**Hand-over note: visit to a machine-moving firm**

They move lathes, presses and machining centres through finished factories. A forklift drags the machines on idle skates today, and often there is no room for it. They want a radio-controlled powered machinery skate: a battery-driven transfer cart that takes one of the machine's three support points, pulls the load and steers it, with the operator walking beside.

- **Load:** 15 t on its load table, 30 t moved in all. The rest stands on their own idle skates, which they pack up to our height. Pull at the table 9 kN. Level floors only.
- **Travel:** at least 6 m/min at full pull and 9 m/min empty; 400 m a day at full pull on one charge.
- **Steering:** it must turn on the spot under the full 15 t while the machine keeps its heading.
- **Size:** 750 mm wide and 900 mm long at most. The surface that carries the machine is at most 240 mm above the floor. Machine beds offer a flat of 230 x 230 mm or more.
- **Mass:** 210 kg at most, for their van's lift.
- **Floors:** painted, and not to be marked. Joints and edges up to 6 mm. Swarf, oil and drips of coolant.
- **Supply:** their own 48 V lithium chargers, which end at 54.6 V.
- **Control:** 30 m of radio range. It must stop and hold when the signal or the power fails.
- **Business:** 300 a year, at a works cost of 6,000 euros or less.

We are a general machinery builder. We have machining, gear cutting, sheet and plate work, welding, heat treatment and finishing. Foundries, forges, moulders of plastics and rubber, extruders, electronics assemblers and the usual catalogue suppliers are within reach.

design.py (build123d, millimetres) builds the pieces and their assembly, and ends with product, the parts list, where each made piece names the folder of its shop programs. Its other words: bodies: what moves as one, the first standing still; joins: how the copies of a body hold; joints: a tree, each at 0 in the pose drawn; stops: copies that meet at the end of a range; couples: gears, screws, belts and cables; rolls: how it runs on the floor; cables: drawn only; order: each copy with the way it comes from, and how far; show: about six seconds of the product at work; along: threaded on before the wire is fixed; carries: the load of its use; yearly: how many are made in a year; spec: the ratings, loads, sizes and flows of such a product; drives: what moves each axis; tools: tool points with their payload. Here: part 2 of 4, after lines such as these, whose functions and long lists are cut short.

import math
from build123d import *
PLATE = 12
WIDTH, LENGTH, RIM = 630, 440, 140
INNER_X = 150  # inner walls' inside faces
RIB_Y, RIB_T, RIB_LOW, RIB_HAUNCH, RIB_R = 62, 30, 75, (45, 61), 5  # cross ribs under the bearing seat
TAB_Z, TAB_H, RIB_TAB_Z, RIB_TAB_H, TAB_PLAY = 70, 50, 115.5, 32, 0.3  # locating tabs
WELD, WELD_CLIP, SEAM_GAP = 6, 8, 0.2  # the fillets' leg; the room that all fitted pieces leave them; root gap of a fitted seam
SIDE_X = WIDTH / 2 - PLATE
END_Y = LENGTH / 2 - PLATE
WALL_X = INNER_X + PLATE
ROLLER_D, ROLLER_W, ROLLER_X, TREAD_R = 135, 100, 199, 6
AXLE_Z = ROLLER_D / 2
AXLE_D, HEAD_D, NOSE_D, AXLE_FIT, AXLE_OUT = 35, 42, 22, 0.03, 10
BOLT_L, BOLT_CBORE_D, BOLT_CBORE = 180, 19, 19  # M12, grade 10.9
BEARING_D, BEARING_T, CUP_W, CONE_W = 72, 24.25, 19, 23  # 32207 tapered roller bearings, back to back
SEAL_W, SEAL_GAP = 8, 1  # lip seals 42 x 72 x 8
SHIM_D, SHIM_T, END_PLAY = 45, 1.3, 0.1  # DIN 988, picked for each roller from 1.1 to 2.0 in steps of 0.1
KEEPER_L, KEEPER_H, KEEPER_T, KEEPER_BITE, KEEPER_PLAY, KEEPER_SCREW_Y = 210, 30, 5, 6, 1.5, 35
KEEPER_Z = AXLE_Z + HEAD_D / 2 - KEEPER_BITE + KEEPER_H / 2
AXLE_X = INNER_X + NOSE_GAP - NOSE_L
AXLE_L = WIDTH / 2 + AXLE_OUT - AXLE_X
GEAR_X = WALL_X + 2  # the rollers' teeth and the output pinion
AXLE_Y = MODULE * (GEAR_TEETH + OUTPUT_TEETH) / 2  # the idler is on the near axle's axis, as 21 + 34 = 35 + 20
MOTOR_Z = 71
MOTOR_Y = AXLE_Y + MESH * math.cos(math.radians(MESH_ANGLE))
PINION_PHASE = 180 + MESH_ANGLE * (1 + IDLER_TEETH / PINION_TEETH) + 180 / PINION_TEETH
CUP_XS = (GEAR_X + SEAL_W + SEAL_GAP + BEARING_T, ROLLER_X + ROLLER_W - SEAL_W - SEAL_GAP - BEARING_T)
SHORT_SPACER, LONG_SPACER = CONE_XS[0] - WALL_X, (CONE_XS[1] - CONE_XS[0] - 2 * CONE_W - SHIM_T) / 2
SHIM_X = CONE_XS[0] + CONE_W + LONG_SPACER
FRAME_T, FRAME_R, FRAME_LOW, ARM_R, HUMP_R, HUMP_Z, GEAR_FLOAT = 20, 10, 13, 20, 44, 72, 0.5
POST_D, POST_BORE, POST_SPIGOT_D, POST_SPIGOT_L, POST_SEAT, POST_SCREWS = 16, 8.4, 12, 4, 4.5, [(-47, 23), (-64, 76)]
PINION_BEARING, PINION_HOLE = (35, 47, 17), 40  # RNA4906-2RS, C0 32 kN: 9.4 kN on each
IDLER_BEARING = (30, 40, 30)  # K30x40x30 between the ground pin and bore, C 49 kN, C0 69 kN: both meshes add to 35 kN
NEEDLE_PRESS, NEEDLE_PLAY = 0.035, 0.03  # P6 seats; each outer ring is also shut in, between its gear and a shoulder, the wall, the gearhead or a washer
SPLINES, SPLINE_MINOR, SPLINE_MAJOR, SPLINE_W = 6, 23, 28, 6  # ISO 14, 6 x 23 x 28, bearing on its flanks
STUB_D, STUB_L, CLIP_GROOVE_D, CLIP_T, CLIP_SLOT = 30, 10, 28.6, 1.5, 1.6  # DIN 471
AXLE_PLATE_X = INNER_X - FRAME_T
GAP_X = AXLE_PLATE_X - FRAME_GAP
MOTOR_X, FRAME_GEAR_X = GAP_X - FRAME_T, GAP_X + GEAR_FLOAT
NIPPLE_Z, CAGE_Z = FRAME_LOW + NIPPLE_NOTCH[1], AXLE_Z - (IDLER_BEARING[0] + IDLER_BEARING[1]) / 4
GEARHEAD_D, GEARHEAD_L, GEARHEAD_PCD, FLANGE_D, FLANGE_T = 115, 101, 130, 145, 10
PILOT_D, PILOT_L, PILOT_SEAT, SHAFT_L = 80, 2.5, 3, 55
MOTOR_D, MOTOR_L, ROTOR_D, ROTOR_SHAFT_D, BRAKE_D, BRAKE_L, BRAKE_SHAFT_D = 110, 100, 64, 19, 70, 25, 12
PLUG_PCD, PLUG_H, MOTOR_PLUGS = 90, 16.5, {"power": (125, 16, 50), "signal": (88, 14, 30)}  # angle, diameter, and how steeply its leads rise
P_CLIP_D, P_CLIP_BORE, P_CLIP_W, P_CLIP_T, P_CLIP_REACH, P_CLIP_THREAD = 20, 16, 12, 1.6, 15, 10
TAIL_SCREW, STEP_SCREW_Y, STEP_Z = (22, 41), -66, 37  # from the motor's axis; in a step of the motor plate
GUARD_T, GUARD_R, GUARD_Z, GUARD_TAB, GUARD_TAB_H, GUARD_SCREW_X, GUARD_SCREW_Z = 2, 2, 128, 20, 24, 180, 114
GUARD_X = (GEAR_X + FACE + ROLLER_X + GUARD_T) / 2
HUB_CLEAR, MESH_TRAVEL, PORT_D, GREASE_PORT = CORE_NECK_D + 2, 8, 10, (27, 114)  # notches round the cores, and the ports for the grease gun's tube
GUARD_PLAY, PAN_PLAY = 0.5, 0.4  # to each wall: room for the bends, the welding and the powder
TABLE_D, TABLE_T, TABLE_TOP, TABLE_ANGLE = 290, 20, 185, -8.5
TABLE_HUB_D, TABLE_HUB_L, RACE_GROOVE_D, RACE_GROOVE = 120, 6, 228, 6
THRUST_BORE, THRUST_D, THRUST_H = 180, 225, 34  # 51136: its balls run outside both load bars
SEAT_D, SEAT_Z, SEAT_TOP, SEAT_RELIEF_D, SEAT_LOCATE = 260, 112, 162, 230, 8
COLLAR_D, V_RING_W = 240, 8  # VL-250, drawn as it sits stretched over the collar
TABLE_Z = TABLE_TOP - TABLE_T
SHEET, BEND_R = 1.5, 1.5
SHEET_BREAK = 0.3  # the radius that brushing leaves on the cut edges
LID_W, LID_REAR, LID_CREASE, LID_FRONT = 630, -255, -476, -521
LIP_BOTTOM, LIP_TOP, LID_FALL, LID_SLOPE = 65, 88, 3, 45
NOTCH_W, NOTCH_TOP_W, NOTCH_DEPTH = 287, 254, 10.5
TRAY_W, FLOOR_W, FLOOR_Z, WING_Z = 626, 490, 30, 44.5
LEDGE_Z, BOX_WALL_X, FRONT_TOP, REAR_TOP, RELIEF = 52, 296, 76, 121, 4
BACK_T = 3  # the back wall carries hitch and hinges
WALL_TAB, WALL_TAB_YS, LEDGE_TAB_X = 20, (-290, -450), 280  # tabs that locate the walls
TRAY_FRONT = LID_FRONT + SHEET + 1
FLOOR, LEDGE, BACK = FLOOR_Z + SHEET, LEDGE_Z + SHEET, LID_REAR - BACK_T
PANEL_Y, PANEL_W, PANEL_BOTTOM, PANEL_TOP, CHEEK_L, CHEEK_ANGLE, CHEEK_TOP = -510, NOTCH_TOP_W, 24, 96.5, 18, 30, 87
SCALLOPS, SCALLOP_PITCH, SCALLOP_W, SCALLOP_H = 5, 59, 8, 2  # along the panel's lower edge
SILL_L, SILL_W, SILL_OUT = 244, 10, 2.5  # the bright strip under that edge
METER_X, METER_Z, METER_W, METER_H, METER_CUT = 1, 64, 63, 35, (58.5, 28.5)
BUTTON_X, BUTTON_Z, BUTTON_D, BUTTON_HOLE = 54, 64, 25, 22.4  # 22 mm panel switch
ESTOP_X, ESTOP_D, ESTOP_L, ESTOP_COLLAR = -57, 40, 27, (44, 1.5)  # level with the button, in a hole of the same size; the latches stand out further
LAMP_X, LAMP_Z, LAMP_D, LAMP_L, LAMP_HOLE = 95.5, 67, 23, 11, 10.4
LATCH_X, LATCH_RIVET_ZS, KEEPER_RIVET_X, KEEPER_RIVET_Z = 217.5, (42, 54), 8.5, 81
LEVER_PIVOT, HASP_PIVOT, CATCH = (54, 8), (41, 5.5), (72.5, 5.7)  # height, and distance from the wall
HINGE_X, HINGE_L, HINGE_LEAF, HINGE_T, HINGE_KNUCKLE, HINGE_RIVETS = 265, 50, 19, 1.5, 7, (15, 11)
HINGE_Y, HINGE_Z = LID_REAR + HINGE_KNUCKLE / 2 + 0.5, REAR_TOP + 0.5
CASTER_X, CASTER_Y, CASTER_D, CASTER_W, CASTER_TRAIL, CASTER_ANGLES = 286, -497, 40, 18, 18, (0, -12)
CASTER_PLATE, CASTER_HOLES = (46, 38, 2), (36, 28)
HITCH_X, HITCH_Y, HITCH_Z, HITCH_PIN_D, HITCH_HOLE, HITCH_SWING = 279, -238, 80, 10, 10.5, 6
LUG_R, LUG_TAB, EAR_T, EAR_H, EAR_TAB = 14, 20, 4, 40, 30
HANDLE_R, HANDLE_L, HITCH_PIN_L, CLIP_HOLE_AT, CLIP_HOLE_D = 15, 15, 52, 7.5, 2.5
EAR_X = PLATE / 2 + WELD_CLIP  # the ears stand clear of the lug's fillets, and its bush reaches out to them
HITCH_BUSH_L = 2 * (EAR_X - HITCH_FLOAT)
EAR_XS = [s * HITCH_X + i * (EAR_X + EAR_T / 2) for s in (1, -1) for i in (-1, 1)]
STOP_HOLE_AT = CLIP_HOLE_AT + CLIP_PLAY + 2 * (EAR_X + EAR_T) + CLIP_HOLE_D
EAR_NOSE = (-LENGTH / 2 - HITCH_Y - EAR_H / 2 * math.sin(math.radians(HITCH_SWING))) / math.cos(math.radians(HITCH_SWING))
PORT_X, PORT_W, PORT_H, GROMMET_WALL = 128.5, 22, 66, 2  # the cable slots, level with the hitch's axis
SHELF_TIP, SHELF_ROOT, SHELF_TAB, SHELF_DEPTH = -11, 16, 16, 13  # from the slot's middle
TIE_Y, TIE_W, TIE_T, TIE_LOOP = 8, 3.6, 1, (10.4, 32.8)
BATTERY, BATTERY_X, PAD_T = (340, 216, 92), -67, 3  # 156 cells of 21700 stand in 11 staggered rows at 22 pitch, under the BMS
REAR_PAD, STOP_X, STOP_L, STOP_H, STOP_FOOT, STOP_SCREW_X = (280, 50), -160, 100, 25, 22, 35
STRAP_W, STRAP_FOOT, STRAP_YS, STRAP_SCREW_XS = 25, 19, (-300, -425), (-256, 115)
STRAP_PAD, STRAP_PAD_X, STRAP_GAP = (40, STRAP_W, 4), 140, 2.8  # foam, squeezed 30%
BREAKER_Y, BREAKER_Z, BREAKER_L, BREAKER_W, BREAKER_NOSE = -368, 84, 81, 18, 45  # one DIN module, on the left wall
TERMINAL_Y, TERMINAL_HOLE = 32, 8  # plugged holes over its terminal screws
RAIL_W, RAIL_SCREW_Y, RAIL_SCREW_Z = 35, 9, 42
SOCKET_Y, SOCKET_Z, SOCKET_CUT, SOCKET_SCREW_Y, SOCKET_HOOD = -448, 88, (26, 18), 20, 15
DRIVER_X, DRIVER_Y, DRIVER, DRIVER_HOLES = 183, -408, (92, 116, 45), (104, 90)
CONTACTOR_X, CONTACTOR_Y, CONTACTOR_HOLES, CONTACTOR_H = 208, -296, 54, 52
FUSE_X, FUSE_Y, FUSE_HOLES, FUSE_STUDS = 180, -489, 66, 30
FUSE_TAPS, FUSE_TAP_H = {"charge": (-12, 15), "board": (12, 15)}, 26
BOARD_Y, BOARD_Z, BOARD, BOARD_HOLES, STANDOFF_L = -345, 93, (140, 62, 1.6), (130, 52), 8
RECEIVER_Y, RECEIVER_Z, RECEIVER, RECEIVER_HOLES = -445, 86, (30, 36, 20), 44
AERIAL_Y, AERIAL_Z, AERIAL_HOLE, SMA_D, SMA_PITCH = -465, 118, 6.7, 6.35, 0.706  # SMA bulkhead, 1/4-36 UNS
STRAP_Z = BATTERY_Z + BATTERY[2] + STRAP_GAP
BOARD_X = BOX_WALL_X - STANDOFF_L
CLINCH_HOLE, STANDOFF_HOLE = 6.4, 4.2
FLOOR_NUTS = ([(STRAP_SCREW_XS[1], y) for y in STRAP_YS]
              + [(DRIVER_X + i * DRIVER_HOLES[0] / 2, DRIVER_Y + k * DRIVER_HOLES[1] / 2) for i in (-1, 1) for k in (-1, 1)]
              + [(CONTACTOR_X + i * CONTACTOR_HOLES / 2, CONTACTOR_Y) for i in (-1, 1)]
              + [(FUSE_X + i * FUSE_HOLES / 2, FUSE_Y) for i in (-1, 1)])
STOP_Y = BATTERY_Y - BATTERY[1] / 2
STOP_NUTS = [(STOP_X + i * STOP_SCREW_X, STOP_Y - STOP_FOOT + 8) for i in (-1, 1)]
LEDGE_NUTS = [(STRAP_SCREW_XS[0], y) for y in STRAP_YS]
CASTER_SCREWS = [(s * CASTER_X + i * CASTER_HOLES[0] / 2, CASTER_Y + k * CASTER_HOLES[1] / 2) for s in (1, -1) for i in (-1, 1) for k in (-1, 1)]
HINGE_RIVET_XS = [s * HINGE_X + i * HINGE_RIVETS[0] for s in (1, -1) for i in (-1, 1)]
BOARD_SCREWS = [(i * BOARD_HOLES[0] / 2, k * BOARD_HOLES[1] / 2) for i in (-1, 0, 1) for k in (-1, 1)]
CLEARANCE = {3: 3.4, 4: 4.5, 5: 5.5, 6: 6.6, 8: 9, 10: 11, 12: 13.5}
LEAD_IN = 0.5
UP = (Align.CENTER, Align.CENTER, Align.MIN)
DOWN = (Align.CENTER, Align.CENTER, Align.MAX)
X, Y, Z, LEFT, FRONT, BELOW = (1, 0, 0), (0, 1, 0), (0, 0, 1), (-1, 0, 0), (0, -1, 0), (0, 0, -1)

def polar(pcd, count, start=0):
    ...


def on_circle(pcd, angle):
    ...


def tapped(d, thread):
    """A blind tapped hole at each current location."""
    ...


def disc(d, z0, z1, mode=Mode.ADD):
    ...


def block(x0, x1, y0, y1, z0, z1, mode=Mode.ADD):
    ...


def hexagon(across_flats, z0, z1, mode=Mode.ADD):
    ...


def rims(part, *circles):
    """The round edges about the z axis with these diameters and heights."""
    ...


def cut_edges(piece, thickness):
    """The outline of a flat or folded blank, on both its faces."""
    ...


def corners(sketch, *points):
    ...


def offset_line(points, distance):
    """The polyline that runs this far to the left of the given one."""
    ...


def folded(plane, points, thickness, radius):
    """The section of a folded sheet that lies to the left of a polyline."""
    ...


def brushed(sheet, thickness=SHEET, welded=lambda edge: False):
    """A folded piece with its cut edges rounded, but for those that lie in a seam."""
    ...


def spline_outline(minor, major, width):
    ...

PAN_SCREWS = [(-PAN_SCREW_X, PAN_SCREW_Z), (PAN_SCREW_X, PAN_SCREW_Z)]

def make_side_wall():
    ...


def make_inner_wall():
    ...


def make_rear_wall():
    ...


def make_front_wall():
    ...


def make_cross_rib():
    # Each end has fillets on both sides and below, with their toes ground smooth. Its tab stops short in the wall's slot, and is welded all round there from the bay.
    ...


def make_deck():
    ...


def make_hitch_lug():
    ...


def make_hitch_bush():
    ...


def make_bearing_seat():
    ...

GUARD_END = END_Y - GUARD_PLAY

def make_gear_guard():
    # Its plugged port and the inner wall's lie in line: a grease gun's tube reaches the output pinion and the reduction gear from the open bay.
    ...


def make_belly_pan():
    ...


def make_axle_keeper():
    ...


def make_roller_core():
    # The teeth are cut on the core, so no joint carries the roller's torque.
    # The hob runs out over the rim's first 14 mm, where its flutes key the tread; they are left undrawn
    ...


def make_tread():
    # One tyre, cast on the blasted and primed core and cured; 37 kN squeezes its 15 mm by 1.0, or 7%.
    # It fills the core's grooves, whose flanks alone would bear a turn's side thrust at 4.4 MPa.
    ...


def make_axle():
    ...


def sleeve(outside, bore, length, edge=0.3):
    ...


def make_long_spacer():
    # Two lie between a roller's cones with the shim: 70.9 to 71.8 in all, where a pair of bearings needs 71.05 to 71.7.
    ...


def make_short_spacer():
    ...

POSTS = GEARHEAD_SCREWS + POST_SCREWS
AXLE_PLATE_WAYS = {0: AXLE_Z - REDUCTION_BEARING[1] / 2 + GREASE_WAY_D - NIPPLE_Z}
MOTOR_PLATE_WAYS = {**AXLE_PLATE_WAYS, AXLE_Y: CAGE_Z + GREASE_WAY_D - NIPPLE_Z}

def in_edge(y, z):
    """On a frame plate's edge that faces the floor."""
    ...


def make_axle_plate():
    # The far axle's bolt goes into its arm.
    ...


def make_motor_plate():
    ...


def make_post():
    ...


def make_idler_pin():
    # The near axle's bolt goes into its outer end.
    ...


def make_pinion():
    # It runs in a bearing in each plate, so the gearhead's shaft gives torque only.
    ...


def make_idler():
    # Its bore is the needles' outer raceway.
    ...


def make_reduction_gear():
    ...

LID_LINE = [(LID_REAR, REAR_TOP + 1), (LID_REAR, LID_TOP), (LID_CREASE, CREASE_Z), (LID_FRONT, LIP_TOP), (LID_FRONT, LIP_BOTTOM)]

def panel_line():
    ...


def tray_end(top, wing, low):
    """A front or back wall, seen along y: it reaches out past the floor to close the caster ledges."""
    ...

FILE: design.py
def folded_tray():
    half = FLOOR_W / 2
    hat = folded(Plane.XZ.offset(-BACK), [(-TRAY_W / 2, LEDGE_Z), (-half, LEDGE_Z), (-half, FLOOR_Z), (half, FLOOR_Z), (half, LEDGE_Z), (TRAY_W / 2, LEDGE_Z)], SHEET, BEND_R)
    front_fold = folded(Plane.YZ, [(TRAY_FRONT, FRONT_TOP), (TRAY_FRONT, FLOOR_Z), (BACK, FLOOR_Z)], SHEET, BEND_R)
    front = tray_end(FRONT_TOP, WING_Z, FLOOR_Z + RELIEF)
    with BuildPart() as tray:
        extrude(hat, BACK - TRAY_FRONT - SHEET - SEAM_GAP, dir=(0, -1, 0))
        block(-half - 1, half + 1, TRAY_FRONT, TRAY_FRONT + RELIEF + 1, FLOOR_Z, FLOOR_Z + RELIEF, Mode.SUBTRACT)
        extrude(front_fold, half - RELIEF, both=True)
        with BuildSketch(Plane.XZ.offset(-TRAY_FRONT)):
            add(front)
        extrude(amount=SHEET, dir=(0, 1, 0))
        with Locations(*[(s * LEDGE_TAB_X, BACK + BACK_T / 2, LEDGE_Z) for s in (1, -1)]):
            Box(WALL_TAB, BACK_T, SHEET, align=UP)
        # The opening for the panel, which closes against the floor's edge
        block(-NOTCH_W / 2, NOTCH_W / 2, TRAY_FRONT, TRAY_FRONT + RELIEF, FLOOR_Z, FRONT_TOP, Mode.SUBTRACT)
        with BuildSketch(Plane.XY.offset(FLOOR_Z)):
            Polygon(*offset_line(panel_line(), SHEET), align=None)
        extrude(amount=SHEET, dir=(0, 0, 1), mode=Mode.SUBTRACT)
        with Locations(*[(x, y, FLOOR) for x, y in FLOOR_NUTS + STOP_NUTS], *[(x, y, LEDGE) for x, y in LEDGE_NUTS]):
            Hole(CLINCH_HOLE / 2, SHEET)
        with Locations(*[Plane((-half, BREAKER_Y + k * RAIL_SCREW_Y, RAIL_SCREW_Z), z_dir=(-1, 0, 0)) for k in (-1, 1)]):
            Hole(CLINCH_HOLE / 2, SHEET)
        with Locations(*[(x, y, LEDGE) for x, y in CASTER_SCREWS]):
            Hole(CLEARANCE[4] / 2, SHEET)
        with Locations(*[Plane((s * LATCH_X, TRAY_FRONT, z), z_dir=(0, -1, 0)) for s in (-1, 1) for z in LATCH_RIVET_ZS]):
            Hole(3.1 / 2, SHEET)
        with BuildSketch(Plane.XY.offset(LEDGE_Z)):
            with Locations(*[(s * (BOX_WALL_X - SHEET / 2), y) for s in (1, -1) for y in WALL_TAB_YS]):
                Rectangle(SHEET + 2 * TAB_PLAY, WALL_TAB + 2 * TAB_PLAY)
        extrude(amount=SHEET, mode=Mode.SUBTRACT)
    return tray.part


def make_tray():
    seam = TRAY_FRONT + SHEET + SEAM_GAP  # risers and ledges are welded to the front wall here
    return brushed(folded_tray(), welded=lambda edge: abs(edge.center().Y - seam) < 1e-3)


def make_back_wall():
    outline = tray_end(REAR_TOP, WING_Z, FLOOR_Z)
    with BuildPart() as wall:
        extrude(outline, BACK_T, dir=(0, 0, 1))
        fillet(cut_edges(wall, BACK_T), SHEET_BREAK)
        with BuildSketch():
            with Locations((PORT_X, HITCH_Z)):
                SlotOverall(PORT_H, PORT_W, rotation=90)
            with Locations((PORT_X + SHELF_ROOT + SHELF_TAB / 2, HITCH_Z)):
                Rectangle(SHELF_TAB - 4 + 2 * TAB_PLAY, BACK_T + 2 * TAB_PLAY)
            with Locations(*[(x, HITCH_Z) for x in EAR_XS]):
                Rectangle(EAR_T + 2 * TAB_PLAY, EAR_TAB + 2 * TAB_PLAY)
            with Locations(*[(s * LEDGE_TAB_X, LEDGE_Z + SHEET / 2) for s in (1, -1)]):
                Rectangle(WALL_TAB + 2 * TAB_PLAY, SHEET + 2 * TAB_PLAY + 0.2)
            with Locations(*[(x, HINGE_Z - HINGE_RIVETS[1]) for x in HINGE_RIVET_XS]):
                Circle(4.1 / 2)
        extrude(amount=BACK_T, mode=Mode.SUBTRACT)
    return wall.part


def box_wall_outline():
    """The lid rests on this wall's upper edge."""
    under = offset_line(LID_LINE, SHEET)
    front = TRAY_FRONT + SHEET
    with BuildSketch() as outline:
        Polygon((front, LEDGE), (BACK, LEDGE), (BACK, under[1][1] - (under[1][0] - BACK) * math.tan(math.radians(LID_FALL))),
                under[2], (front, under[3][1] + (front - under[3][0]) * math.tan(math.radians(LID_SLOPE))), align=None)
        fillet(outline.vertices().sort_by(Axis.Y)[-2:], 2 * BEND_R)
        with Locations(*[(y, LEDGE) for y in WALL_TAB_YS]):
            Rectangle(WALL_TAB, 2 * SHEET)
    return outline.sketch


def make_left_wall():
    outline = box_wall_outline()
    with BuildPart() as wall:
        extrude(outline, SHEET, dir=(0, 0, 1))
        with BuildSketch():
            with Locations((BREAKER_Y, BREAKER_Z)):
                Rectangle(BREAKER_NOSE + 0.5, BREAKER_W + 0.5)
                with Locations((-TERMINAL_Y, 0), (TERMINAL_Y, 0)):
                    Circle(TERMINAL_HOLE / 2)
            with Locations((SOCKET_Y, SOCKET_Z)):
                RectangleRounded(SOCKET_CUT[0] + 0.5, SOCKET_CUT[1] + 0.5, 2)
                with Locations((-SOCKET_SCREW_Y, 0), (SOCKET_SCREW_Y, 0)):
                    Circle(CLEARANCE[3] / 2)
        extrude(amount=SHEET, mode=Mode.SUBTRACT)
    return wall.part


def make_right_wall():
    outline = box_wall_outline()
    with BuildPart() as wall:
        extrude(outline, SHEET, dir=(0, 0, 1))
        with Locations(*[(BOARD_Y + u, BOARD_Z + v) for u, v in BOARD_SCREWS]):
            Hole(STANDOFF_HOLE / 2)
        with Locations(*[(RECEIVER_Y, RECEIVER_Z + k * RECEIVER_HOLES / 2) for k in (-1, 1)]):
            Hole(CLEARANCE[3] / 2)
        with Locations((AERIAL_Y, AERIAL_Z)):
            Hole(AERIAL_HOLE / 2)
    return wall.part


def folded_panel():
    section = folded(Plane.XY.offset(PANEL_BOTTOM), panel_line(), SHEET, BEND_R)
    out, forward = on_circle(2, CHEEK_ANGLE)
    with BuildPart() as panel:
        extrude(section, PANEL_TOP - PANEL_BOTTOM, dir=(0, 0, 1))
        for s in (-1, 1):
            way = Vector(s * out, -forward, 0)
            with BuildSketch(Plane((s * PANEL_W / 2, PANEL_Y, 0), x_dir=way, z_dir=way.cross(Vector(0, 0, 1)))):
                Polygon((1, PANEL_TOP), (CHEEK_L, CHEEK_TOP), (CHEEK_L, PANEL_TOP), align=None)
                Polygon((1, PANEL_BOTTOM), (CHEEK_L, PANEL_BOTTOM), (CHEEK_L, FLOOR_Z), align=None)
            extrude(amount=2 * SHEET, both=True, mode=Mode.SUBTRACT)
        with BuildSketch(Plane.XZ.offset(-PANEL_Y)):
            with Locations((METER_X, METER_Z)):
                Rectangle(*METER_CUT)
            with Locations((BUTTON_X, BUTTON_Z), (ESTOP_X, BUTTON_Z)):
                Circle(BUTTON_HOLE / 2)
            with Locations((-LAMP_X, LAMP_Z), (LAMP_X, LAMP_Z)):
                Circle(LAMP_HOLE / 2)
            with Locations((0, PANEL_BOTTOM)):
                with GridLocations(SCALLOP_PITCH, 0, SCALLOPS, 1):
                    SlotOverall(SCALLOP_W, 2 * SCALLOP_H)
        extrude(amount=-SHEET, mode=Mode.SUBTRACT)
    return panel.part


def make_panel():
    return brushed(folded_panel())


def make_panel_sill():
    with BuildPart() as sill:
        with BuildSketch():
            RectangleRounded(SILL_L, SILL_W, 2)
        extrude(amount=SHEET)
        fillet(cut_edges(sill, SHEET), SHEET_BREAK)
    return sill.part


def make_hitch_ear():
    # Its nose meets the chassis at either end of the box's swing.
    with BuildPart() as ear:
        with BuildSketch():
            Polygon((LID_REAR - HITCH_Y, -EAR_H / 2), (EAR_NOSE, -EAR_H / 2), (EAR_NOSE, EAR_H / 2), (LID_REAR - HITCH_Y, EAR_H / 2), align=None)
            with Locations((LID_REAR - HITCH_Y - BACK_T / 2, 0)):
                Rectangle(BACK_T, EAR_TAB)
            Circle(HITCH_HOLE / 2, mode=Mode.SUBTRACT)
        extrude(amount=EAR_T)
    return ear.part


def make_hitch_pin():
    with BuildPart() as pin:
        with BuildLine() as path:
            FilletPolyline((0, 0, 0), (HITCH_PIN_L + HANDLE_R, 0, 0), (HITCH_PIN_L + HANDLE_R, 0, HANDLE_R + HANDLE_L), radius=HANDLE_R)
        with BuildSketch(Plane.YZ):
            Circle(HITCH_PIN_D / 2)
        sweep(path=path.line)
        chamfer([e for f in pin.faces().filter_by(GeomType.PLANE) for e in f.edges()], 1)
        with Locations((CLIP_HOLE_AT, 0, 0), (STOP_HOLE_AT, 0, 0)):
            Cylinder(CLIP_HOLE_D / 2, 2 * HITCH_PIN_D, mode=Mode.SUBTRACT)
    return pin.part


def make_battery_strap():
    left, right, top = BATTERY_X - BATTERY[0] / 2 - 1, BATTERY_X + BATTERY[0] / 2 + 1, STRAP_Z
    line = [(STRAP_SCREW_XS[0] - STRAP_FOOT / 2, LEDGE), (left, LEDGE), (left, top), (right, top), (right, FLOOR), (right + STRAP_FOOT, FLOOR)]
    section = folded(Plane.XZ, line, SHEET, BEND_R)
    with BuildPart() as strap:
        extrude(section, STRAP_W / 2, both=True)
        with Locations((STRAP_SCREW_XS[0], 0, LEDGE + SHEET), (STRAP_SCREW_XS[1], 0, FLOOR + SHEET)):
            Hole(CLEARANCE[5] / 2, SHEET)
    return strap.part


def make_battery_pad():
    with BuildPart() as pad:
        with BuildSketch():
            RectangleRounded(BATTERY[0] - 4, BATTERY[1] - 4, 5)
        extrude(amount=PAD_T)
    return pad.part


def make_rear_pad():
    with BuildPart() as pad:
        with BuildSketch():
            RectangleRounded(*REAR_PAD, 5)
        extrude(amount=PAD_T)
    return pad.part


def make_strap_pad():
    with BuildPart() as pad:
        with BuildSketch():
            RectangleRounded(*STRAP_PAD[:2], 3)
        extrude(amount=STRAP_PAD[2])
    return pad.part


def make_cable_shelf():
    # It reaches between the two bundles behind the grommet, and a tie through its slots takes their pull.
    with BuildPart() as shelf:
        with BuildSketch() as outline:
            Polygon((SHELF_TIP, -SHELF_DEPTH), (SHELF_ROOT + SHELF_TAB, -SHELF_DEPTH), (SHELF_ROOT + SHELF_TAB, 0), (SHELF_ROOT, 0), (SHELF_ROOT, -3), (SHELF_TIP, -3), align=None)
            fillet(outline.vertices().filter_by(lambda v: v.Y < -SHELF_DEPTH + 1 or v.X < SHELF_TIP + 1), 2)
            with Locations((SHELF_ROOT + SHELF_TAB / 2, BACK_T / 2)):
                Rectangle(SHELF_TAB - 4, BACK_T)
            with Locations(*[(s * (TIE_LOOP[0] + TIE_T) / 2, -TIE_Y) for s in (-1, 1)]):
                Rectangle(2.4, TIE_W + 0.6, mode=Mode.SUBTRACT)
        extrude(amount=BACK_T)
    return shelf.part


def make_battery_stop():
    section = folded(Plane.YZ, [(-STOP_FOOT, 0), (0, 0), (0, STOP_H)], SHEET, BEND_R)
    with BuildPart() as stop:
        extrude(section, STOP_L / 2, both=True)
        with Locations(*[(x - STOP_X, y - STOP_Y, SHEET) for x, y in STOP_NUTS]):
            Hole(CLEARANCE[5] / 2, SHEET)
    return stop.part


def make_breaker_rail():
    # A tongue of the DIN rail's 35 width, behind the breaker
    with BuildPart() as rail:
        with BuildSketch():
            with Locations((0, (FLOOR + 3 + BREAKER_Z + BREAKER_W) / 2)):
                RectangleRounded(RAIL_W, BREAKER_Z + BREAKER_W - FLOOR - 3, 2)
            with Locations((-RAIL_SCREW_Y, RAIL_SCREW_Z), (RAIL_SCREW_Y, RAIL_SCREW_Z)):
                Circle(CLEARANCE[5] / 2, mode=Mode.SUBTRACT)
        extrude(amount=SHEET)
    return rail.part


def make_control_board():
    with BuildPart() as board:
        with BuildSketch():
            Rectangle(*BOARD[:2])
            with Locations(*BOARD_SCREWS):
                Circle(3.2 / 2, mode=Mode.SUBTRACT)
        extrude(amount=BOARD[2])
    return board.part


# ---- Bought: fasteners
def socket_screw(d, length):
    head, key = {3: (5.5, 2.5), 4: (7, 3), 5: (8.5, 4), 6: (10, 5), 8: (13, 6), 10: (16, 8), 12: (18, 10)}[d]
    with BuildPart() as screw:
        disc(head, 0, d)
        chamfer(rims(screw, (head, d)), d / 10)
        disc(d, -length, 0)
        hexagon(key, 0.45 * d, d, Mode.SUBTRACT)
    return screw.part


def button_screw(d, length):
    head, high, key = {3: (5.7, 1.65, 2), 4: (7.6, 2.2, 2.5), 5: (9.5, 2.75, 3), 6: (10.5, 3.3, 4)}[d]
    with BuildPart() as screw:
        with BuildSketch(Plane.XZ):
            with BuildLine():
                Polyline((0.7 * key, high), (0, high), (0, -length), (d / 2, -length), (d / 2, 0), (head / 2, 0), (head / 2, 0.15 * high))
                RadiusArc((head / 2, 0.15 * high), (0.7 * key, high), -0.6 * head)
            make_face()
        revolve(axis=Axis.Z)
        hexagon(key, 0.3 * high, high, Mode.SUBTRACT)
    return screw.part


def hex_nut(d, across_flats, high):
    with BuildPart() as nut:
        hexagon(across_flats, 0, high)
        Hole(d / 2)
    return nut.part


def lock_nut(d, across_flats, high):
    with BuildPart() as nut:
        hexagon(across_flats, 0, 0.7 * high)
        disc(0.95 * across_flats, 0, high)
        Hole(d / 2)
    return nut.part


def rivet(d, grip):
    with BuildPart() as set_rivet:
        with BuildSketch(Plane.XZ):
            with BuildLine():
                RadiusArc((0, 0.6 * d), (0.875 * d, 0), 0.94 * d)
                Polyline((0.875 * d, 0), (d / 2, 0), (d / 2, -grip), (0.875 * d, -grip))
                RadiusArc((0.875 * d, -grip), (0, -grip - 0.6 * d), 0.94 * d)
                Line((0, -grip - 0.6 * d), (0, 0.6 * d))
            make_face()
        revolve(axis=Axis.Z)
    return set_rivet.part


def make_clinch_nut():
    with BuildPart() as nut:
        disc(8.7, 0, 2)
        disc(CLINCH_HOLE, -0.9, 0)
        Hole(5 / 2)
    return nut.part


def make_circlip():
    with BuildPart() as ring:
        with BuildSketch():
            Circle(CLIP_GROOVE_D / 2 + 3.5)
            Circle(CLIP_GROOVE_D / 2, mode=Mode.SUBTRACT)
            with Locations((STUB_D / 2, 0)):
                Rectangle(10, 4, mode=Mode.SUBTRACT)
        extrude(amount=CLIP_T)
    return ring.part


def blanking_plug(hole, sheet):
    with BuildPart() as bung:
        disc(hole + 3, 0, 1)
        disc(hole, -sheet, 0)
        with Locations((0, 0, -sheet)):
            Cone(hole / 2 - 0.5, hole / 2 + 0.5, 3, align=DOWN)
    return bung.part


NIPPLE_SHANK = 6


def make_grease_nipple():
    with BuildPart() as nipple:
        hexagon(7, 0, 3)
        disc(6, -NIPPLE_SHANK, 0)
        with Locations((0, 0, 3)):
            CounterSinkHole(1, 2.5, counter_sink_angle=120)
    return nipple.part


def make_r_clip():
    with BuildPart() as clip:
        with BuildLine(Plane.YZ) as path:
            FilletPolyline((0, -14), (0, 22), (8, 22), (8, 10), (6, 6), (6, -4), (3.5, -8), (6, -14), radius=2.5)
        with BuildSketch(Plane.XY.offset(-14)):
            Circle(1)
        sweep(path=path.line)
    return clip.part


# ---- Bought: bearings
def revolved(*points):
    with BuildPart() as ring:
        with BuildSketch(Plane.XZ):
            Polygon(*points, align=None)
        revolve(axis=Axis.Z)
    return ring.part


RACEWAY = (28, 32.5)  # radii at the cup's back and front


def make_cup():
    return revolved((RACEWAY[0], 0), (BEARING_D / 2 - 1, 0), (BEARING_D / 2, 1), (BEARING_D / 2, CUP_W), (RACEWAY[1], CUP_W))


def make_cone():
    """With its rollers and cage, from the cup's back face."""
    front = BEARING_T - CONE_W
    return revolved((AXLE_D / 2, front), (RACEWAY[0] + 0.2, front), (RACEWAY[1] - 0.1, CUP_W), (26, BEARING_T - 2), (26, BEARING_T),
                    (AXLE_D / 2 + 1, BEARING_T), (AXLE_D / 2, BEARING_T - 1))


def make_lip_seal():
    inside, outside = HEAD_D / 2, BEARING_D / 2
    return revolved((inside + 1, 0), (outside, 0), (outside, SEAL_W), (outside - 2, SEAL_W), (outside - 2, 2), (inside + 3, 2), (inside + 3, 7), (inside, 6))


def make_v_ring():
    r = COLLAR_D / 2
    return revolved((r, 0), (r + 3.5, 0), (r + 6.5, 3.5), (r + 2, 4), (r + 6.5, V_RING_W - 0.7), (r + 6, V_RING_W), (r + 5, V_RING_W), (r, 4.5))


def needle_bearing(bore, outside, width):
    return sleeve(outside, bore + NEEDLE_PLAY, width, LEAD_IN)


def needle_cage(bore, outside, width):
    return sleeve(outside - NEEDLE_PLAY, bore + NEEDLE_PLAY, width, LEAD_IN)


THRUST_WASHER, THRUST_BALL = 10, 16


def make_thrust_race():
    with BuildPart() as race:
        disc(THRUST_D, 0, THRUST_WASHER)
        disc(THRUST_D - 3, THRUST_H / 2 - 1, THRUST_H / 2 + 1)
        disc(THRUST_BORE + 2, 0, THRUST_H, Mode.SUBTRACT)
        with Locations((0, 0, THRUST_H / 2)):
            Torus((THRUST_D + THRUST_BORE) / 4, THRUST_BALL / 2)
    return race.part


def make_thrust_washer():
    with BuildPart() as washer:
        disc(THRUST_D, THRUST_H - THRUST_WASHER, THRUST_H)
        disc(THRUST_BORE, 0, THRUST_H, Mode.SUBTRACT)
        with Locations((0, 0, THRUST_H / 2)):
            Torus((THRUST_D + THRUST_BORE) / 4, THRUST_BALL / 2 + 0.02, mode=Mode.SUBTRACT)
    return washer.part


# ---- Bought: gearmotor, with z along the shaft from the mounting face
MOTOR_FACE, MOTOR_TAIL = -GEARHEAD_L, -GEARHEAD_L - MOTOR_L


def make_gearhead_housing():
    with BuildPart() as housing:
        with BuildSketch():
            Rectangle(GEARHEAD_D, GEARHEAD_D)
            Circle(FLANGE_D / 2, mode=Mode.INTERSECT)
            with Locations(*polar(GEARHEAD_PCD, 4, 45)):
                Circle(CLEARANCE[8] / 2, mode=Mode.SUBTRACT)
        extrude(amount=-FLANGE_T)
        disc(GEARHEAD_D - 0.5, MOTOR_FACE, -FLANGE_T)
        disc(PILOT_D - AXLE_FIT, 0, PILOT_L)
        chamfer(rims(housing, (GEARHEAD_D - 0.5, MOTOR_FACE), (PILOT_D - AXLE_FIT, PILOT_L)), LEAD_IN)
        disc(35.1, -30, PILOT_L, Mode.SUBTRACT)
        disc(92, MOTOR_FACE, -30, Mode.SUBTRACT)
    return housing.part


def make_gearhead_output():
    splines = spline_outline(SPLINE_MINOR - 0.3, SPLINE_MAJOR - 0.3, SPLINE_W - 0.05)
    with BuildPart() as output:
        extrude(splines, SHAFT_L)
        disc(35, -30.1, PILOT_L)
        disc(88, -42, -30.1)
        with Locations(*polar(56, 3)):
            disc(33, MOTOR_FACE + 6, -42)
    return output.part


def make_gearhead_input():
    with BuildPart() as sun:
        disc(22, MOTOR_FACE + 1, -42.2)
    return sun.part

def make_motor_stator():
    # Two keyed elbow plugs stand on its tail: one for power, one for Hall sensors and brake.
    with BuildPart() as stator:
        disc(MOTOR_D, MOTOR_TAIL, MOTOR_FACE)
        chamfer(rims(stator, (MOTOR_D, MOTOR_TAIL)), 1)
        disc(ROTOR_D + 1, MOTOR_TAIL + 16, MOTOR_FACE - 16, Mode.SUBTRACT)
        disc(ROTOR_SHAFT_D + 0.1, MOTOR_TAIL, MOTOR_FACE, Mode.SUBTRACT)
        for angle, d, _ in MOTOR_PLUGS.values():
            with Locations(on_circle(PLUG_PCD, angle)):
                disc(d, MOTOR_TAIL - PLUG_H, MOTOR_TAIL)
        with Locations(Plane((*TAIL_SCREW, MOTOR_TAIL), z_dir=BELOW)):
            tapped(5, P_CLIP_THREAD)
    return stator.part


def make_motor_rotor():
    with BuildPart() as rotor:
        disc(ROTOR_SHAFT_D, MOTOR_TAIL, MOTOR_FACE + 1)
        disc(ROTOR_D, MOTOR_TAIL + 16.1, MOTOR_FACE - 16.1)
        hexagon(BRAKE_SHAFT_D, MOTOR_TAIL - 16, MOTOR_TAIL)
    return rotor.part


def make_brake_body():
    with BuildPart() as brake:
        disc(BRAKE_D, MOTOR_TAIL - BRAKE_L, MOTOR_TAIL)
        chamfer(rims(brake, (BRAKE_D, MOTOR_TAIL - BRAKE_L)), 2)
        disc(58, MOTOR_TAIL - 11.2, MOTOR_TAIL - 3.8, Mode.SUBTRACT)
        disc(28, MOTOR_TAIL - 18, MOTOR_TAIL, Mode.SUBTRACT)
    return brake.part


def make_brake_disc():
    with BuildPart() as lining:
        disc(56, MOTOR_TAIL - 11, MOTOR_TAIL - 4)
        disc(27, MOTOR_TAIL - 16, MOTOR_TAIL - 2)
        hexagon(BRAKE_SHAFT_D, MOTOR_TAIL - 16, MOTOR_TAIL, Mode.SUBTRACT)
    return lining.part


# ---- Bought: casters, with z up from the floor and the wheel trailing along +x
def make_caster_plate():
    with BuildPart() as plate:
        with BuildSketch(Plane.XY.offset(LEDGE_Z)):
            RectangleRounded(*CASTER_PLATE[:2], 4)
            with GridLocations(*CASTER_HOLES, 2, 2):
                Circle(CLEARANCE[4] / 2, mode=Mode.SUBTRACT)
        extrude(amount=-CASTER_PLATE[2])
        disc(30, 46, LEDGE_Z - CASTER_PLATE[2])
        disc(8, 43.9, 46)
        disc(12, 42.4, 43.9)
    return plate.part


def make_caster_fork():
    axle, gap = (CASTER_TRAIL, CASTER_D / 2), CASTER_W / 2 + 1
    with BuildPart() as fork:
        with BuildSketch(Plane.XZ):
            with BuildLine():
                Polyline((axle[0] + 6, axle[1]), (13, 44), (-13, 44), (-13, 38))
                RadiusArc((-13, 38), (axle[0], axle[1] - 6), -33)
                RadiusArc((axle[0], axle[1] - 6), (axle[0] + 6, axle[1]), -6)
            make_face()
        extrude(amount=gap + 2, both=True)
        block(-20, 30, -gap, gap, 0, 44, Mode.SUBTRACT)
        disc(36, 44, 45.95)
        disc(8.1, 44, 46, Mode.SUBTRACT)
        with Locations(Plane((axle[0], 0, axle[1]), x_dir=(1, 0, 0), z_dir=(0, -1, 0))):
            disc(5, -gap - 4, gap + 6.5)
            disc(9, -gap - 4, -gap - 2)
        with BuildSketch(Plane.XZ.offset(gap + 2)):
            with Locations(axle):
                RegularPolygon(4, 6, major_radius=False)
        extrude(amount=3.5)
    return fork.part


def make_caster_hub():
    with BuildPart() as hub:
        disc(CASTER_D - 12, -CASTER_W / 2, CASTER_W / 2)
        for s in (-1, 1):
            disc(CASTER_D - 17, s * (CASTER_W / 2 - 1.5), s * CASTER_W / 2, Mode.SUBTRACT)
        disc(11, -CASTER_W / 2 - 0.9, CASTER_W / 2 + 0.9)
        Hole(5.1 / 2)
    return hub.part


def make_caster_tyre():
    with BuildPart() as tyre:
        Cylinder(CASTER_D / 2, CASTER_W)
        fillet(tyre.edges().filter_by(GeomType.CIRCLE), 4)
        Hole(CASTER_D / 2 - 6)
    return tyre.part


# ---- Bought: toggle latches, with y as the height and z out from the tray's front wall
LATCH_T, LATCH_BASE_W, LEVER_W, HASP_W = 1.2, 31.6, 28.6, 21
LIP_OUT = TRAY_FRONT - LID_FRONT


def cross_pin(place, d, length, mode=Mode.ADD):
    with Locations((0, *place)):
        Cylinder(d / 2, length, rotation=(0, 90, 0), mode=mode)


def make_latch_base():
    with BuildPart() as base:
        with BuildSketch(Plane.YZ) as side:
            Polygon((36, 0), (61, 0), (61, 4), (58, 12), (50, 12), (36, 2), align=None)
            fillet(corners(side, (58, 12), (50, 12)), 3)
        extrude(amount=LATCH_BASE_W / 2, both=True)
        block(-LATCH_BASE_W / 2 + LATCH_T, LATCH_BASE_W / 2 - LATCH_T, 30, 70, LATCH_T, 20, Mode.SUBTRACT)
        cross_pin(LEVER_PIVOT, 3.1, 40, Mode.SUBTRACT)
        with Locations(*[(0, z, 0) for z in LATCH_RIVET_ZS]):
            Hole(3.1 / 2, 2)
    return base.part


def make_latch_lever():
    tail = folded(Plane.YZ, [(34.5, 14), (24, 14), (17.5, 20)], LATCH_T, 8)
    with BuildPart() as lever:
        with BuildSketch(Plane.YZ) as side:
            Polygon((58, 4), (58, 12), (34.5, 14), (28, 14), (28, 11), (38, LATCH_T), (44, LATCH_T), align=None)
            fillet(corners(side, (58, 4), (58, 12)), 3.5)
        extrude(amount=LEVER_W / 2, both=True)
        block(-LEVER_W / 2 + LATCH_T, LEVER_W / 2 - LATCH_T, 20, 70, 0, 20, Mode.SUBTRACT)
        extrude(tail, LEVER_W / 2, both=True)
        fillet(lever.edges().filter_by(lambda e: abs(e.length - LATCH_T) < 1e-3 and e.center().Y < 18), 3)
        cross_pin(HASP_PIVOT, 3.1, 40, Mode.SUBTRACT)
        for s in (-1, 1):
            with Locations(Plane((s * LEVER_W / 2, *LEVER_PIVOT), z_dir=(s, 0, 0))):
                disc(3, 0, 1.7)
                disc(5, 1.7, 2.7)
    return lever.part


def make_latch_hasp():
    with BuildPart() as hasp:
        with BuildSketch(Plane.YZ) as side:
            Polygon((38, 3), (75.5, 3), (75.5, 9), (64.5, 14), (40, 14), (38, 9), align=None)
            fillet(corners(side, (75.5, 3), (75.5, 9), (38, 3)), 2.5)
            Polygon((70, 0), (80, 0), (80, 3.8), (70, 3.8), align=None, mode=Mode.SUBTRACT)
        extrude(amount=HASP_W / 2, both=True)
        block(-HASP_W / 2 + LATCH_T, HASP_W / 2 - LATCH_T, 30, 80, 0, 14 - LATCH_T, Mode.SUBTRACT)
        block(-HASP_W / 2 + LATCH_T, HASP_W / 2 - LATCH_T, 64.5, 80, 0, 14, Mode.SUBTRACT)
        cross_pin((CATCH[0] - 0.2, CATCH[1]), 3.6, HASP_W + 2)
        cross_pin(HASP_PIVOT, 3, LEVER_W)
    return hasp.part


def make_latch_keeper():
    with BuildPart() as keeper:
        with BuildSketch(Plane.XY.offset(LIP_OUT)):
            with Locations((0, KEEPER_RIVET_Z)):
                RectangleRounded(24, 8.5, 2.5)
            with Locations((0, CATCH[0])):
                Rectangle(17, 6, align=(Align.CENTER, Align.MIN))
            with Locations((-KEEPER_RIVET_X, KEEPER_RIVET_Z), (KEEPER_RIVET_X, KEEPER_RIVET_Z)):
                Circle(2.6 / 2, mode=Mode.SUBTRACT)
        extrude(amount=LATCH_T)
        with BuildSketch(Plane.YZ):
            with Locations(CATCH):
                Circle(2 + LATCH_T)
                Circle(2, mode=Mode.SUBTRACT)
                Rectangle(4, 8, align=(Align.MIN, Align.CENTER), mode=Mode.SUBTRACT)
            with Locations((CATCH[0], CATCH[1] + 2)):
                Rectangle(2, LATCH_T, align=(Align.MIN, Align.MIN))
        extrude(amount=17 / 2, both=True)
    return keeper.part


# ---- Bought: lid hinges, about the x axis
def hinge_leaf(way, knuckles):
    back = LID_REAR - HINGE_Y
    with BuildPart() as leaf:
        block(-HINGE_L / 2, HINGE_L / 2, back, back + HINGE_T, way * (HINGE_KNUCKLE / 2 + 0.5), way * HINGE_LEAF)
        for x0, x1 in knuckles:
            block(x0, x1, back, back + HINGE_T, way * 0.5, way * HINGE_KNUCKLE)
            with Locations(((x0 + x1) / 2, 0, 0)):
                Cylinder(HINGE_KNUCKLE / 2, x1 - x0, rotation=(0, 90, 0))
        cross_pin((0, 0), 3 if way < 0 else 3.05, HINGE_L, Mode.ADD if way < 0 else Mode.SUBTRACT)
        with Locations(*[Plane((i * HINGE_RIVETS[0], back, way * HINGE_RIVETS[1]), z_dir=(0, 1, 0)) for i in (-1, 1)]):
            Hole(4.1 / 2, 2 * HINGE_T)
    return leaf.part


# ---- Bought: panel parts, with z out from the panel's face
def make_meter():
    with BuildPart() as meter:
        with BuildSketch():
            RectangleRounded(METER_W, METER_H, 2)
        extrude(amount=2.5)
        chamfer(meter.edges().group_by(Axis.Z)[-1], 0.6)
        Box(METER_CUT[0] - 0.6, METER_CUT[1] - 0.6, 14, align=DOWN)
        with BuildSketch(Plane.XZ):
            for s in (-1, 1):
                Polygon((s * (METER_CUT[0] / 2 - 1), -SHEET), (s * (METER_CUT[0] / 2 + 0.6), -SHEET), (s * (METER_CUT[0] / 2 - 1), -9), align=None)
        extrude(amount=4, both=True)
        block(-22.5, 22.5, -5.5, 5.5, 1.5, 2.5, Mode.SUBTRACT)
        block(-24, 24, -7, 7, -0.3, 1.7, Mode.SUBTRACT)
        with Locations((0, -11), (15, -11)):
            disc(4, 2.5, 3.1)
        block(-4, 4, -3, 3, -18, -14)
    return meter.part


def make_meter_display():
    with BuildPart() as display:
        block(-24, 24, -7, 7, -0.3, 1.7)
    return display.part


def make_power_button():
    with BuildPart() as button:
        disc(BUTTON_D, 0, 2.5)
        chamfer(rims(button, (BUTTON_D, 2.5)), 1.5)
        disc(19, 1.2, 2.5, Mode.SUBTRACT)
        disc(16, 1.2, 2.3)
        disc(22, -18, 0)
        disc(18, -26, -18)
    return button.part


def make_emergency_stop():
    seat = ESTOP_COLLAR[1]
    with BuildPart() as stop:
        disc(30, seat, 15)
        disc(ESTOP_D, 15, ESTOP_L)
        fillet(rims(stop, (ESTOP_D, ESTOP_L)), 3)
        disc(22, -18, seat)
        disc(18, -26, -18)
    return stop.part


def make_lamp():
    with BuildPart() as lamp:
        disc(LAMP_D, 0, LAMP_L)
        fillet(rims(lamp, (LAMP_D, LAMP_L)), 2)
        with Locations((0, 0, LAMP_L / 2)):
            Torus(LAMP_D / 2, 0.6, mode=Mode.SUBTRACT)
        disc(17, LAMP_L - 2, LAMP_L, Mode.SUBTRACT)
        disc(10, -14, 0)
    return lamp.part


def make_lamp_lens():
    with BuildPart() as lens:
        with BuildSketch(Plane.XZ):
            with BuildLine():
                Polyline((0, LAMP_L + 2), (0, LAMP_L - 2), (8.5, LAMP_L - 2), (8.5, LAMP_L))
                RadiusArc((8.5, LAMP_L), (0, LAMP_L + 2), -19)
            make_face()
        revolve(axis=Axis.Z)
    return lens.part


BREAKER_DEPTH = BOX_WALL_X - FLOOR_W / 2
BREAKER_RIVETS = ((6, 6), (18, 9))  # hollow, through the case's nose


def make_breaker():
    with BuildPart() as breaker:
        block(-BREAKER_L / 2, BREAKER_L / 2, -BREAKER_W / 2, BREAKER_W / 2, -SHEET - BREAKER_DEPTH - 3, -SHEET)
        block(-RAIL_W / 2 - 0.1, RAIL_W / 2 + 0.1, -BREAKER_W, BREAKER_W, -SHEET - BREAKER_DEPTH - 3, -SHEET - BREAKER_DEPTH, Mode.SUBTRACT)
        block(-BREAKER_NOSE / 2, BREAKER_NOSE / 2, -BREAKER_W / 2, BREAKER_W / 2, -SHEET, 15)
        with Locations(*[Plane((s * BREAKER_L / 2, 0, -30), z_dir=(s, 0, 0)) for s in (-1, 1)]):
            Hole(4, 3)
        with Locations((-TERMINAL_Y, 0, -SHEET), (TERMINAL_Y, 0, -SHEET)):
            Hole(5, 12)
        with Locations(*[Plane((x, 0, z), z_dir=Y) for x, z in BREAKER_RIVETS]):
            Hole(1.5)
    return breaker.part


def make_breaker_toggle():
    with BuildPart() as toggle:
        with BuildSketch(Plane.XZ):
            Polygon((-6, 15), (10, 15), (13, 22), (9, 23), (2, 18), align=None)
        extrude(amount=6, both=True)
    return toggle.part


def make_charging_socket():
    with BuildPart() as socket:
        with BuildSketch():
            RectangleRounded(2 * SOCKET_SCREW_Y + 9, SOCKET_CUT[1] + 6, 5)
            with Locations((-SOCKET_SCREW_Y, 0), (SOCKET_SCREW_Y, 0)):
                Circle(CLEARANCE[3] / 2, mode=Mode.SUBTRACT)
        extrude(amount=3)
        with BuildSketch():
            RectangleRounded(*SOCKET_CUT, 2)
        extrude(amount=-16)
        with BuildSketch():
            RectangleRounded(SOCKET_CUT[0] + 4, SOCKET_CUT[1] + 4, 3)
        extrude(amount=SOCKET_HOOD)
        with Locations((0, SOCKET_CUT[1] / 2 + 1, SOCKET_HOOD - 2)):
            Cylinder(2.5, SOCKET_CUT[0] - 4, rotation=(0, 90, 0))
    return socket.part


def make_receiver():
    with BuildPart() as receiver:
        Box(*RECEIVER, align=UP)
        Box(10, RECEIVER_HOLES + 8, 2, align=UP)
        with Locations((0, -RECEIVER_HOLES / 2), (0, RECEIVER_HOLES / 2)):
            Hole(CLEARANCE[3] / 2)
        block(-7, 7, -14, -8, RECEIVER[2], RECEIVER[2] + 5)
        with Locations((6, 12)):
            disc(4, RECEIVER[2], RECEIVER[2] + 4)
    return receiver.part


def make_aerial():
    with BuildPart() as aerial:
        disc(10, 0, 14)
        disc(SMA_D, -9, 0)
        with Locations(Plane((0, 0, 9), z_dir=(1, 0, 0))):
            Cone(4.5, 3, 105, align=UP)
    return aerial.part


def make_cable_tie():
    width, height = TIE_LOOP
    with BuildPart() as tie:
        with BuildSketch():
            SlotOverall(height + 2 * TIE_T, width + 2 * TIE_T, rotation=90)
            SlotOverall(height, width, rotation=90, mode=Mode.SUBTRACT)
        extrude(amount=TIE_W / 2, both=True)
        block(-2.5, 2.5, height / 2 + 0.2, height / 2 + 4, -3, 3)
    return tie.part


def make_cable_clip():
    with BuildPart() as clip:
        block(0, P_CLIP_REACH, -P_CLIP_W / 2, P_CLIP_W / 2, 0, P_CLIP_T)
        disc(P_CLIP_W, 0, P_CLIP_T)
        Hole(CLEARANCE[5] / 2)
        with BuildSketch(Plane.XZ):
            with Locations((P_CLIP_REACH, P_CLIP_D / 2)):
                Circle(P_CLIP_D / 2)
                Circle(P_CLIP_BORE / 2, mode=Mode.SUBTRACT)
        extrude(amount=P_CLIP_W / 2, both=True)
    return clip.part


def port(w, h):
    with BuildSketch() as outline:
        SlotOverall(h, w, rotation=90)
    return outline.sketch


def grommet(wall, w=PORT_W, h=PORT_H):
    with BuildPart() as rubber:
        with BuildSketch(Plane.XY.offset(-2)):
            add(port(w + 5, h + 5))
        extrude(amount=wall + 4)
        with BuildSketch():
            add(port(w + 6, h + 6))
            add(port(w, h), mode=Mode.SUBTRACT)
        extrude(amount=wall, mode=Mode.SUBTRACT)
        with BuildSketch():
            add(port(w - 2 * GROMMET_WALL, h - 2 * GROMMET_WALL))
        extrude(amount=wall + 2, both=True, mode=Mode.SUBTRACT)
    return rubber.part


# ---- Bought: power parts, standing on the tray's floor
BATTERY_PORTS = {"plus": (-1, 91, 50), "minus": (1, -3, 50)}  # end, y, z


def make_battery():
    with BuildPart() as battery:
        Box(*BATTERY, align=UP)
        fillet(battery.edges(), 3)
        with Locations(*[Plane((s * BATTERY[0] / 2, y, z), z_dir=(s, 0, 0)) for s, y, z in BATTERY_PORTS.values()]):
            Box(14, 14, 4, align=UP)
    return battery.part


DRIVER_SOCKETS = {"right hall": (-41, 20, 9), "left hall": (-41, 38, 9), "right motor": (-26, 20, 18), "left motor": (-8, 34, 18), "command": (36, 36, 18)}  # x, z, width
DRIVER_STUDS = {"plus": (20, 36), "minus": (-20, 36)}


def make_driver():
    with BuildPart() as driver:
        Box(DRIVER_HOLES[0] + 12, DRIVER[1], 4, align=UP)
        Box(*DRIVER, align=UP)
        with Locations((0, -18, DRIVER[2])):
            with GridLocations(10, 0, 8, 1):
                Box(6, DRIVER[1] - 36, 8, align=DOWN, mode=Mode.SUBTRACT)
        with GridLocations(*DRIVER_HOLES, 2, 2):
            Hole(CLEARANCE[5] / 2)
        for x, z, width in DRIVER_SOCKETS.values():
            block(x - width / 2, x + width / 2, DRIVER[1] / 2, DRIVER[1] / 2 + 10, z - 4.5, z + 4.5)
        with Locations(*DRIVER_STUDS.values()):
            disc(14, DRIVER[2], DRIVER[2] + 12)
    return driver.part


def make_contactor():
    with BuildPart() as contactor:
        with BuildSketch():
            SlotOverall(CONTACTOR_HOLES + 12, 16)
            with Locations((-CONTACTOR_HOLES / 2, 0), (CONTACTOR_HOLES / 2, 0)):
                Circle(CLEARANCE[5] / 2, mode=Mode.SUBTRACT)
        extrude(amount=4)
        disc(40, 0, CONTACTOR_H)
        with Locations((-11, 0), (11, 0)):
            disc(11, CONTACTOR_H, CONTACTOR_H + 12)
        block(-5, 5, -25, -18, 16, 24)
    return contactor.part


def make_fuse_holder():
    with BuildPart() as holder:
        with BuildSketch():
            RectangleRounded(FUSE_HOLES + 12, 20, 4)
            with Locations((-FUSE_HOLES / 2, 0), (FUSE_HOLES / 2, 0)):
                Circle(CLEARANCE[5] / 2, mode=Mode.SUBTRACT)
        extrude(amount=4)
        Box(FUSE_STUDS + 16, 20, 12, align=UP)
        Box(14, 12, 19, align=UP)
        with Locations((-FUSE_STUDS / 2, 0), (FUSE_STUDS / 2, 0)):
            disc(11, 12, 24)
        with Locations(*FUSE_TAPS.values()):
            Box(18, 10, FUSE_TAP_H, align=UP)
    return holder.part


# ---- Placing
def outward(x, y, z, turn=0):
    """A piece's z along +x, its x along +y, its y up."""
    return Location(Plane((x, y, z), x_dir=(0, 1, 0), z_dir=(1, 0, 0))) * Rot(0, 0, turn)


def forward(x, y, z):
    """A piece's z along -y, its y up."""
    return Location(Plane((x, y, z), x_dir=(1, 0, 0), z_dir=(0, -1, 0)))


def leftward(x, y, z):
    return Location(Plane((x, y, z), x_dir=(0, -1, 0), z_dir=(-1, 0, 0)))


FLIP = Rot(180, 0, 0)
SIDES = (Location(), Rot(0, 0, 180))  # right, with its motor at the rear; left, with its motor at the front
AXLES = [side * outward(0, y, AXLE_Z) for side in SIDES for y in (AXLE_Y, -AXLE_Y)]
ROLLERS = [axle * Rot(0, 0, turn) for axle, turn in zip(AXLES, (0, 180, 0, 180))]
FRAMES = [side * outward(0, 0, 0) for side in SIDES]
IDLERS = AXLES[::2]
CENTRES = [side * outward(0, 0, AXLE_Z) for side in SIDES]
MOTORS = [side * outward(MOTOR_X, MOTOR_Y, MOTOR_Z) for side in SIDES]
PINIONS = [side * outward(0, MOTOR_Y, MOTOR_Z, PINION_PHASE) for side in SIDES]
NIPPLES = [frame * Pos(0, 0, x) * Location(in_edge(y, NIPPLE_Z)) for frame in FRAMES for x, ways in ((AXLE_PLATE_X, AXLE_PLATE_WAYS), (MOTOR_X, MOTOR_PLATE_WAYS)) for y in ways]
P_CLIPS = ([motor * Location(Plane((*TAIL_SCREW, MOTOR_TAIL), x_dir=Y, z_dir=BELOW)) for motor in MOTORS]
           + [side * Location(Plane((MOTOR_X + FRAME_T / 2, STEP_SCREW_Y, STEP_Z), x_dir=FRONT, z_dir=BELOW)) for side in SIDES])
ENDS = [side * forward(0, 0, 0) for side in SIDES]  # front, rear
GUARD_HOLES = [side * end * forward(k * GUARD_SCREW_X, 0, GUARD_SCREW_Z) for side in SIDES for end, k in zip(SIDES, (1, -1))]
TABLE = Pos(0, 0, TABLE_Z) * Rot(0, 0, TABLE_ANGLE)
PIVOT = TABLE * Pos(0, 0, -TABLE_HUB_L)
CASTERS = [Pos(s * CASTER_X, CASTER_Y, 0) for s in (1, -1)]
FORKS = [caster * Rot(0, 0, angle) for caster, angle in zip(CASTERS, CASTER_ANGLES)]
CASTER_WHEELS = [fork * forward(CASTER_TRAIL, 0, CASTER_D / 2) for fork in FORKS]
LATCHES = [forward(s * LATCH_X, TRAY_FRONT, 0) for s in (1, -1)]
HINGES = [Pos(s * HINGE_X, HINGE_Y, HINGE_Z) for s in (1, -1)]
HITCH_PINS = [Pos(s * (HITCH_X - EAR_X - EAR_T - 1 - CLIP_HOLE_AT), HITCH_Y, HITCH_Z) * Rot(0, 0, 90 - 90 * s) for s in (1, -1)]
LAMPS = [forward(s * LAMP_X, PANEL_Y, LAMP_Z) for s in (1, -1)]
BOARD_PLACE = leftward(BOARD_X, BOARD_Y, BOARD_Z)
RECEIVER_PLACE = leftward(BOX_WALL_X - SHEET, RECEIVER_Y, RECEIVER_Z)
SOCKET_PLACE = leftward(-BOX_WALL_X, SOCKET_Y, SOCKET_Z)
BREAKER_PLACE = leftward(-BOX_WALL_X, BREAKER_Y, BREAKER_Z)
SMALL_HOLES = [(SOCKET_PLACE * Pos(k * SOCKET_SCREW_Y, 0), 3) for k in (-1, 1)] + [(RECEIVER_PLACE * Pos(0, k * RECEIVER_HOLES / 2), 2) for k in (-1, 1)]
RAIL_HOLES = [leftward(-FLOOR_W / 2, BREAKER_Y + k * RAIL_SCREW_Y, RAIL_SCREW_Z) for k in (-1, 1)]


def copies(piece, places):
    return [place * piece for place in places]


def along(places, *heights):
    return [place * Pos(0, 0, z) for place in places for z in heights]


def opposed(places, low, high):
    """A piece turned over at the lower height, and one upright at the higher."""
    return [place * seat for place in places for seat in (Pos(0, 0, low) * FLIP, Pos(0, 0, high))]


def pattern(places, points, z, flip=Location()):
    return [place * Pos(x, y, z) * flip for place in places for x, y in points]


if __name__ == "__main__":
    here = [Location()]
    assembly = Compound(children=[
        *copies(make_side_wall(), [side * outward(SIDE_X, 0, 0) for side in SIDES]),  # Side wall
        *copies(make_inner_wall(), [side * outward(INNER_X, 0, 0) for side in SIDES]),  # Inner wall
        forward(0, -END_Y, 0) * make_front_wall(),  # Front wall-1
        forward(0, LENGTH / 2, 0) * make_rear_wall(),  # Rear wall-1
        *copies(make_cross_rib(), [side * forward(0, RIB_Y + RIB_T / 2, 0) for side in SIDES]),  # Cross rib
        Pos(0, 0, RIM) * make_deck(),  # Deck-1
        Pos(0, 0, SEAT_Z) * make_bearing_seat(),  # Bearing seat-1
        *copies(make_hitch_lug(), [outward(s * HITCH_X - PLATE / 2, HITCH_Y, HITCH_Z) for s in (1, -1)]),  # Hitch lug
        *copies(make_hitch_bush(), [outward(s * HITCH_X - HITCH_BUSH_L / 2, HITCH_Y, HITCH_Z) for s in (1, -1)]),  # Hitch bush
        *copies(make_gear_guard(), SIDES),  # Gear guard
        *copies(blanking_plug(PORT_D, GUARD_T), [side * outward(GUARD_X, *GREASE_PORT) for side in SIDES]),  # Guard plug
        *copies(make_clinch_nut(), [hole * Pos(0, 0, GUARD_END - GUARD_T) * FLIP for hole in GUARD_HOLES]),  # Guard nut
        *copies(button_screw(5, 20), along(GUARD_HOLES, LENGTH / 2)),  # Guard screw
        Location() * make_belly_pan(),  # Belly pan-1
        *copies(button_screw(6, 12), pattern(ENDS, PAN_SCREWS, LENGTH / 2 + PAN_PLAY + GUARD_T)),  # Pan screw
        forward(PORT_X, -END_Y, HITCH_Z) * grommet(PLATE),  # Chassis grommet-1

        *copies(make_tread(), along(ROLLERS, ROLLER_X)),  # Tread
        *copies(make_roller_core(), along(ROLLERS, ROLLER_X)),  # Roller core
        *copies(make_cup(), opposed(ROLLERS, *CUP_XS)),  # Roller bearing outer ring
        *copies(make_cone(), opposed(AXLES, CUP_XS[0], CUP_XS[1] + END_PLAY)),  # Roller bearing inner ring
        *copies(make_lip_seal(), [place * seat for place in ROLLERS for seat in (Pos(0, 0, GEAR_X), Pos(0, 0, ROLLER_X + ROLLER_W) * FLIP)]),  # Roller seal
        *copies(make_long_spacer(), along(AXLES, SHIM_X - LONG_SPACER, SHIM_X + SHIM_T)),  # Long spacer
        *copies(sleeve(SHIM_D, AXLE_D, SHIM_T, 0), along(AXLES, SHIM_X)),  # Shim
        *copies(make_short_spacer(), along(AXLES, WALL_X)),  # Short spacer
        *copies(make_axle(), along(AXLES, AXLE_X)),  # Axle
        *copies(socket_screw(12, BOLT_L), along(AXLES, AXLE_X + AXLE_L - BOLT_CBORE)),  # Axle bolt
        *copies(make_axle_keeper(), [side * outward(WIDTH / 2, 0, KEEPER_Z) for side in SIDES]),  # Axle keeper
        *copies(socket_screw(8, 16), [side * outward(WIDTH / 2 + KEEPER_T, k * KEEPER_SCREW_Y, KEEPER_Z) for side in SIDES for k in (-1, 1)]),  # Keeper screw

        *copies(make_axle_plate(), along(FRAMES, AXLE_PLATE_X)),  # Axle plate
        *copies(make_motor_plate(), along(FRAMES, MOTOR_X)),  # Motor plate
        *copies(make_post(), pattern(FRAMES, POSTS, GAP_X)),  # Post
        *copies(socket_screw(8, 65), pattern(FRAMES, POST_SCREWS, MOTOR_X, FLIP)),  # Post screw
        *copies(make_idler_pin(), along(IDLERS, GAP_X)),  # Idler pin
        *copies(make_grease_nipple(), NIPPLES),  # Grease nipple
        *copies(make_pinion(), along(PINIONS, FRAME_GEAR_X)),  # Pinion
        *copies(needle_bearing(*PINION_BEARING), opposed(PINIONS, GAP_X, AXLE_PLATE_X)),  # Pinion bearing
        *copies(make_idler(), along(IDLERS, FRAME_GEAR_X)),  # Idler
        *copies(needle_cage(*IDLER_BEARING), along(IDLERS, FRAME_GEAR_X)),  # Idler bearing
        *copies(make_reduction_gear(), along(CENTRES, FRAME_GEAR_X)),  # Reduction gear
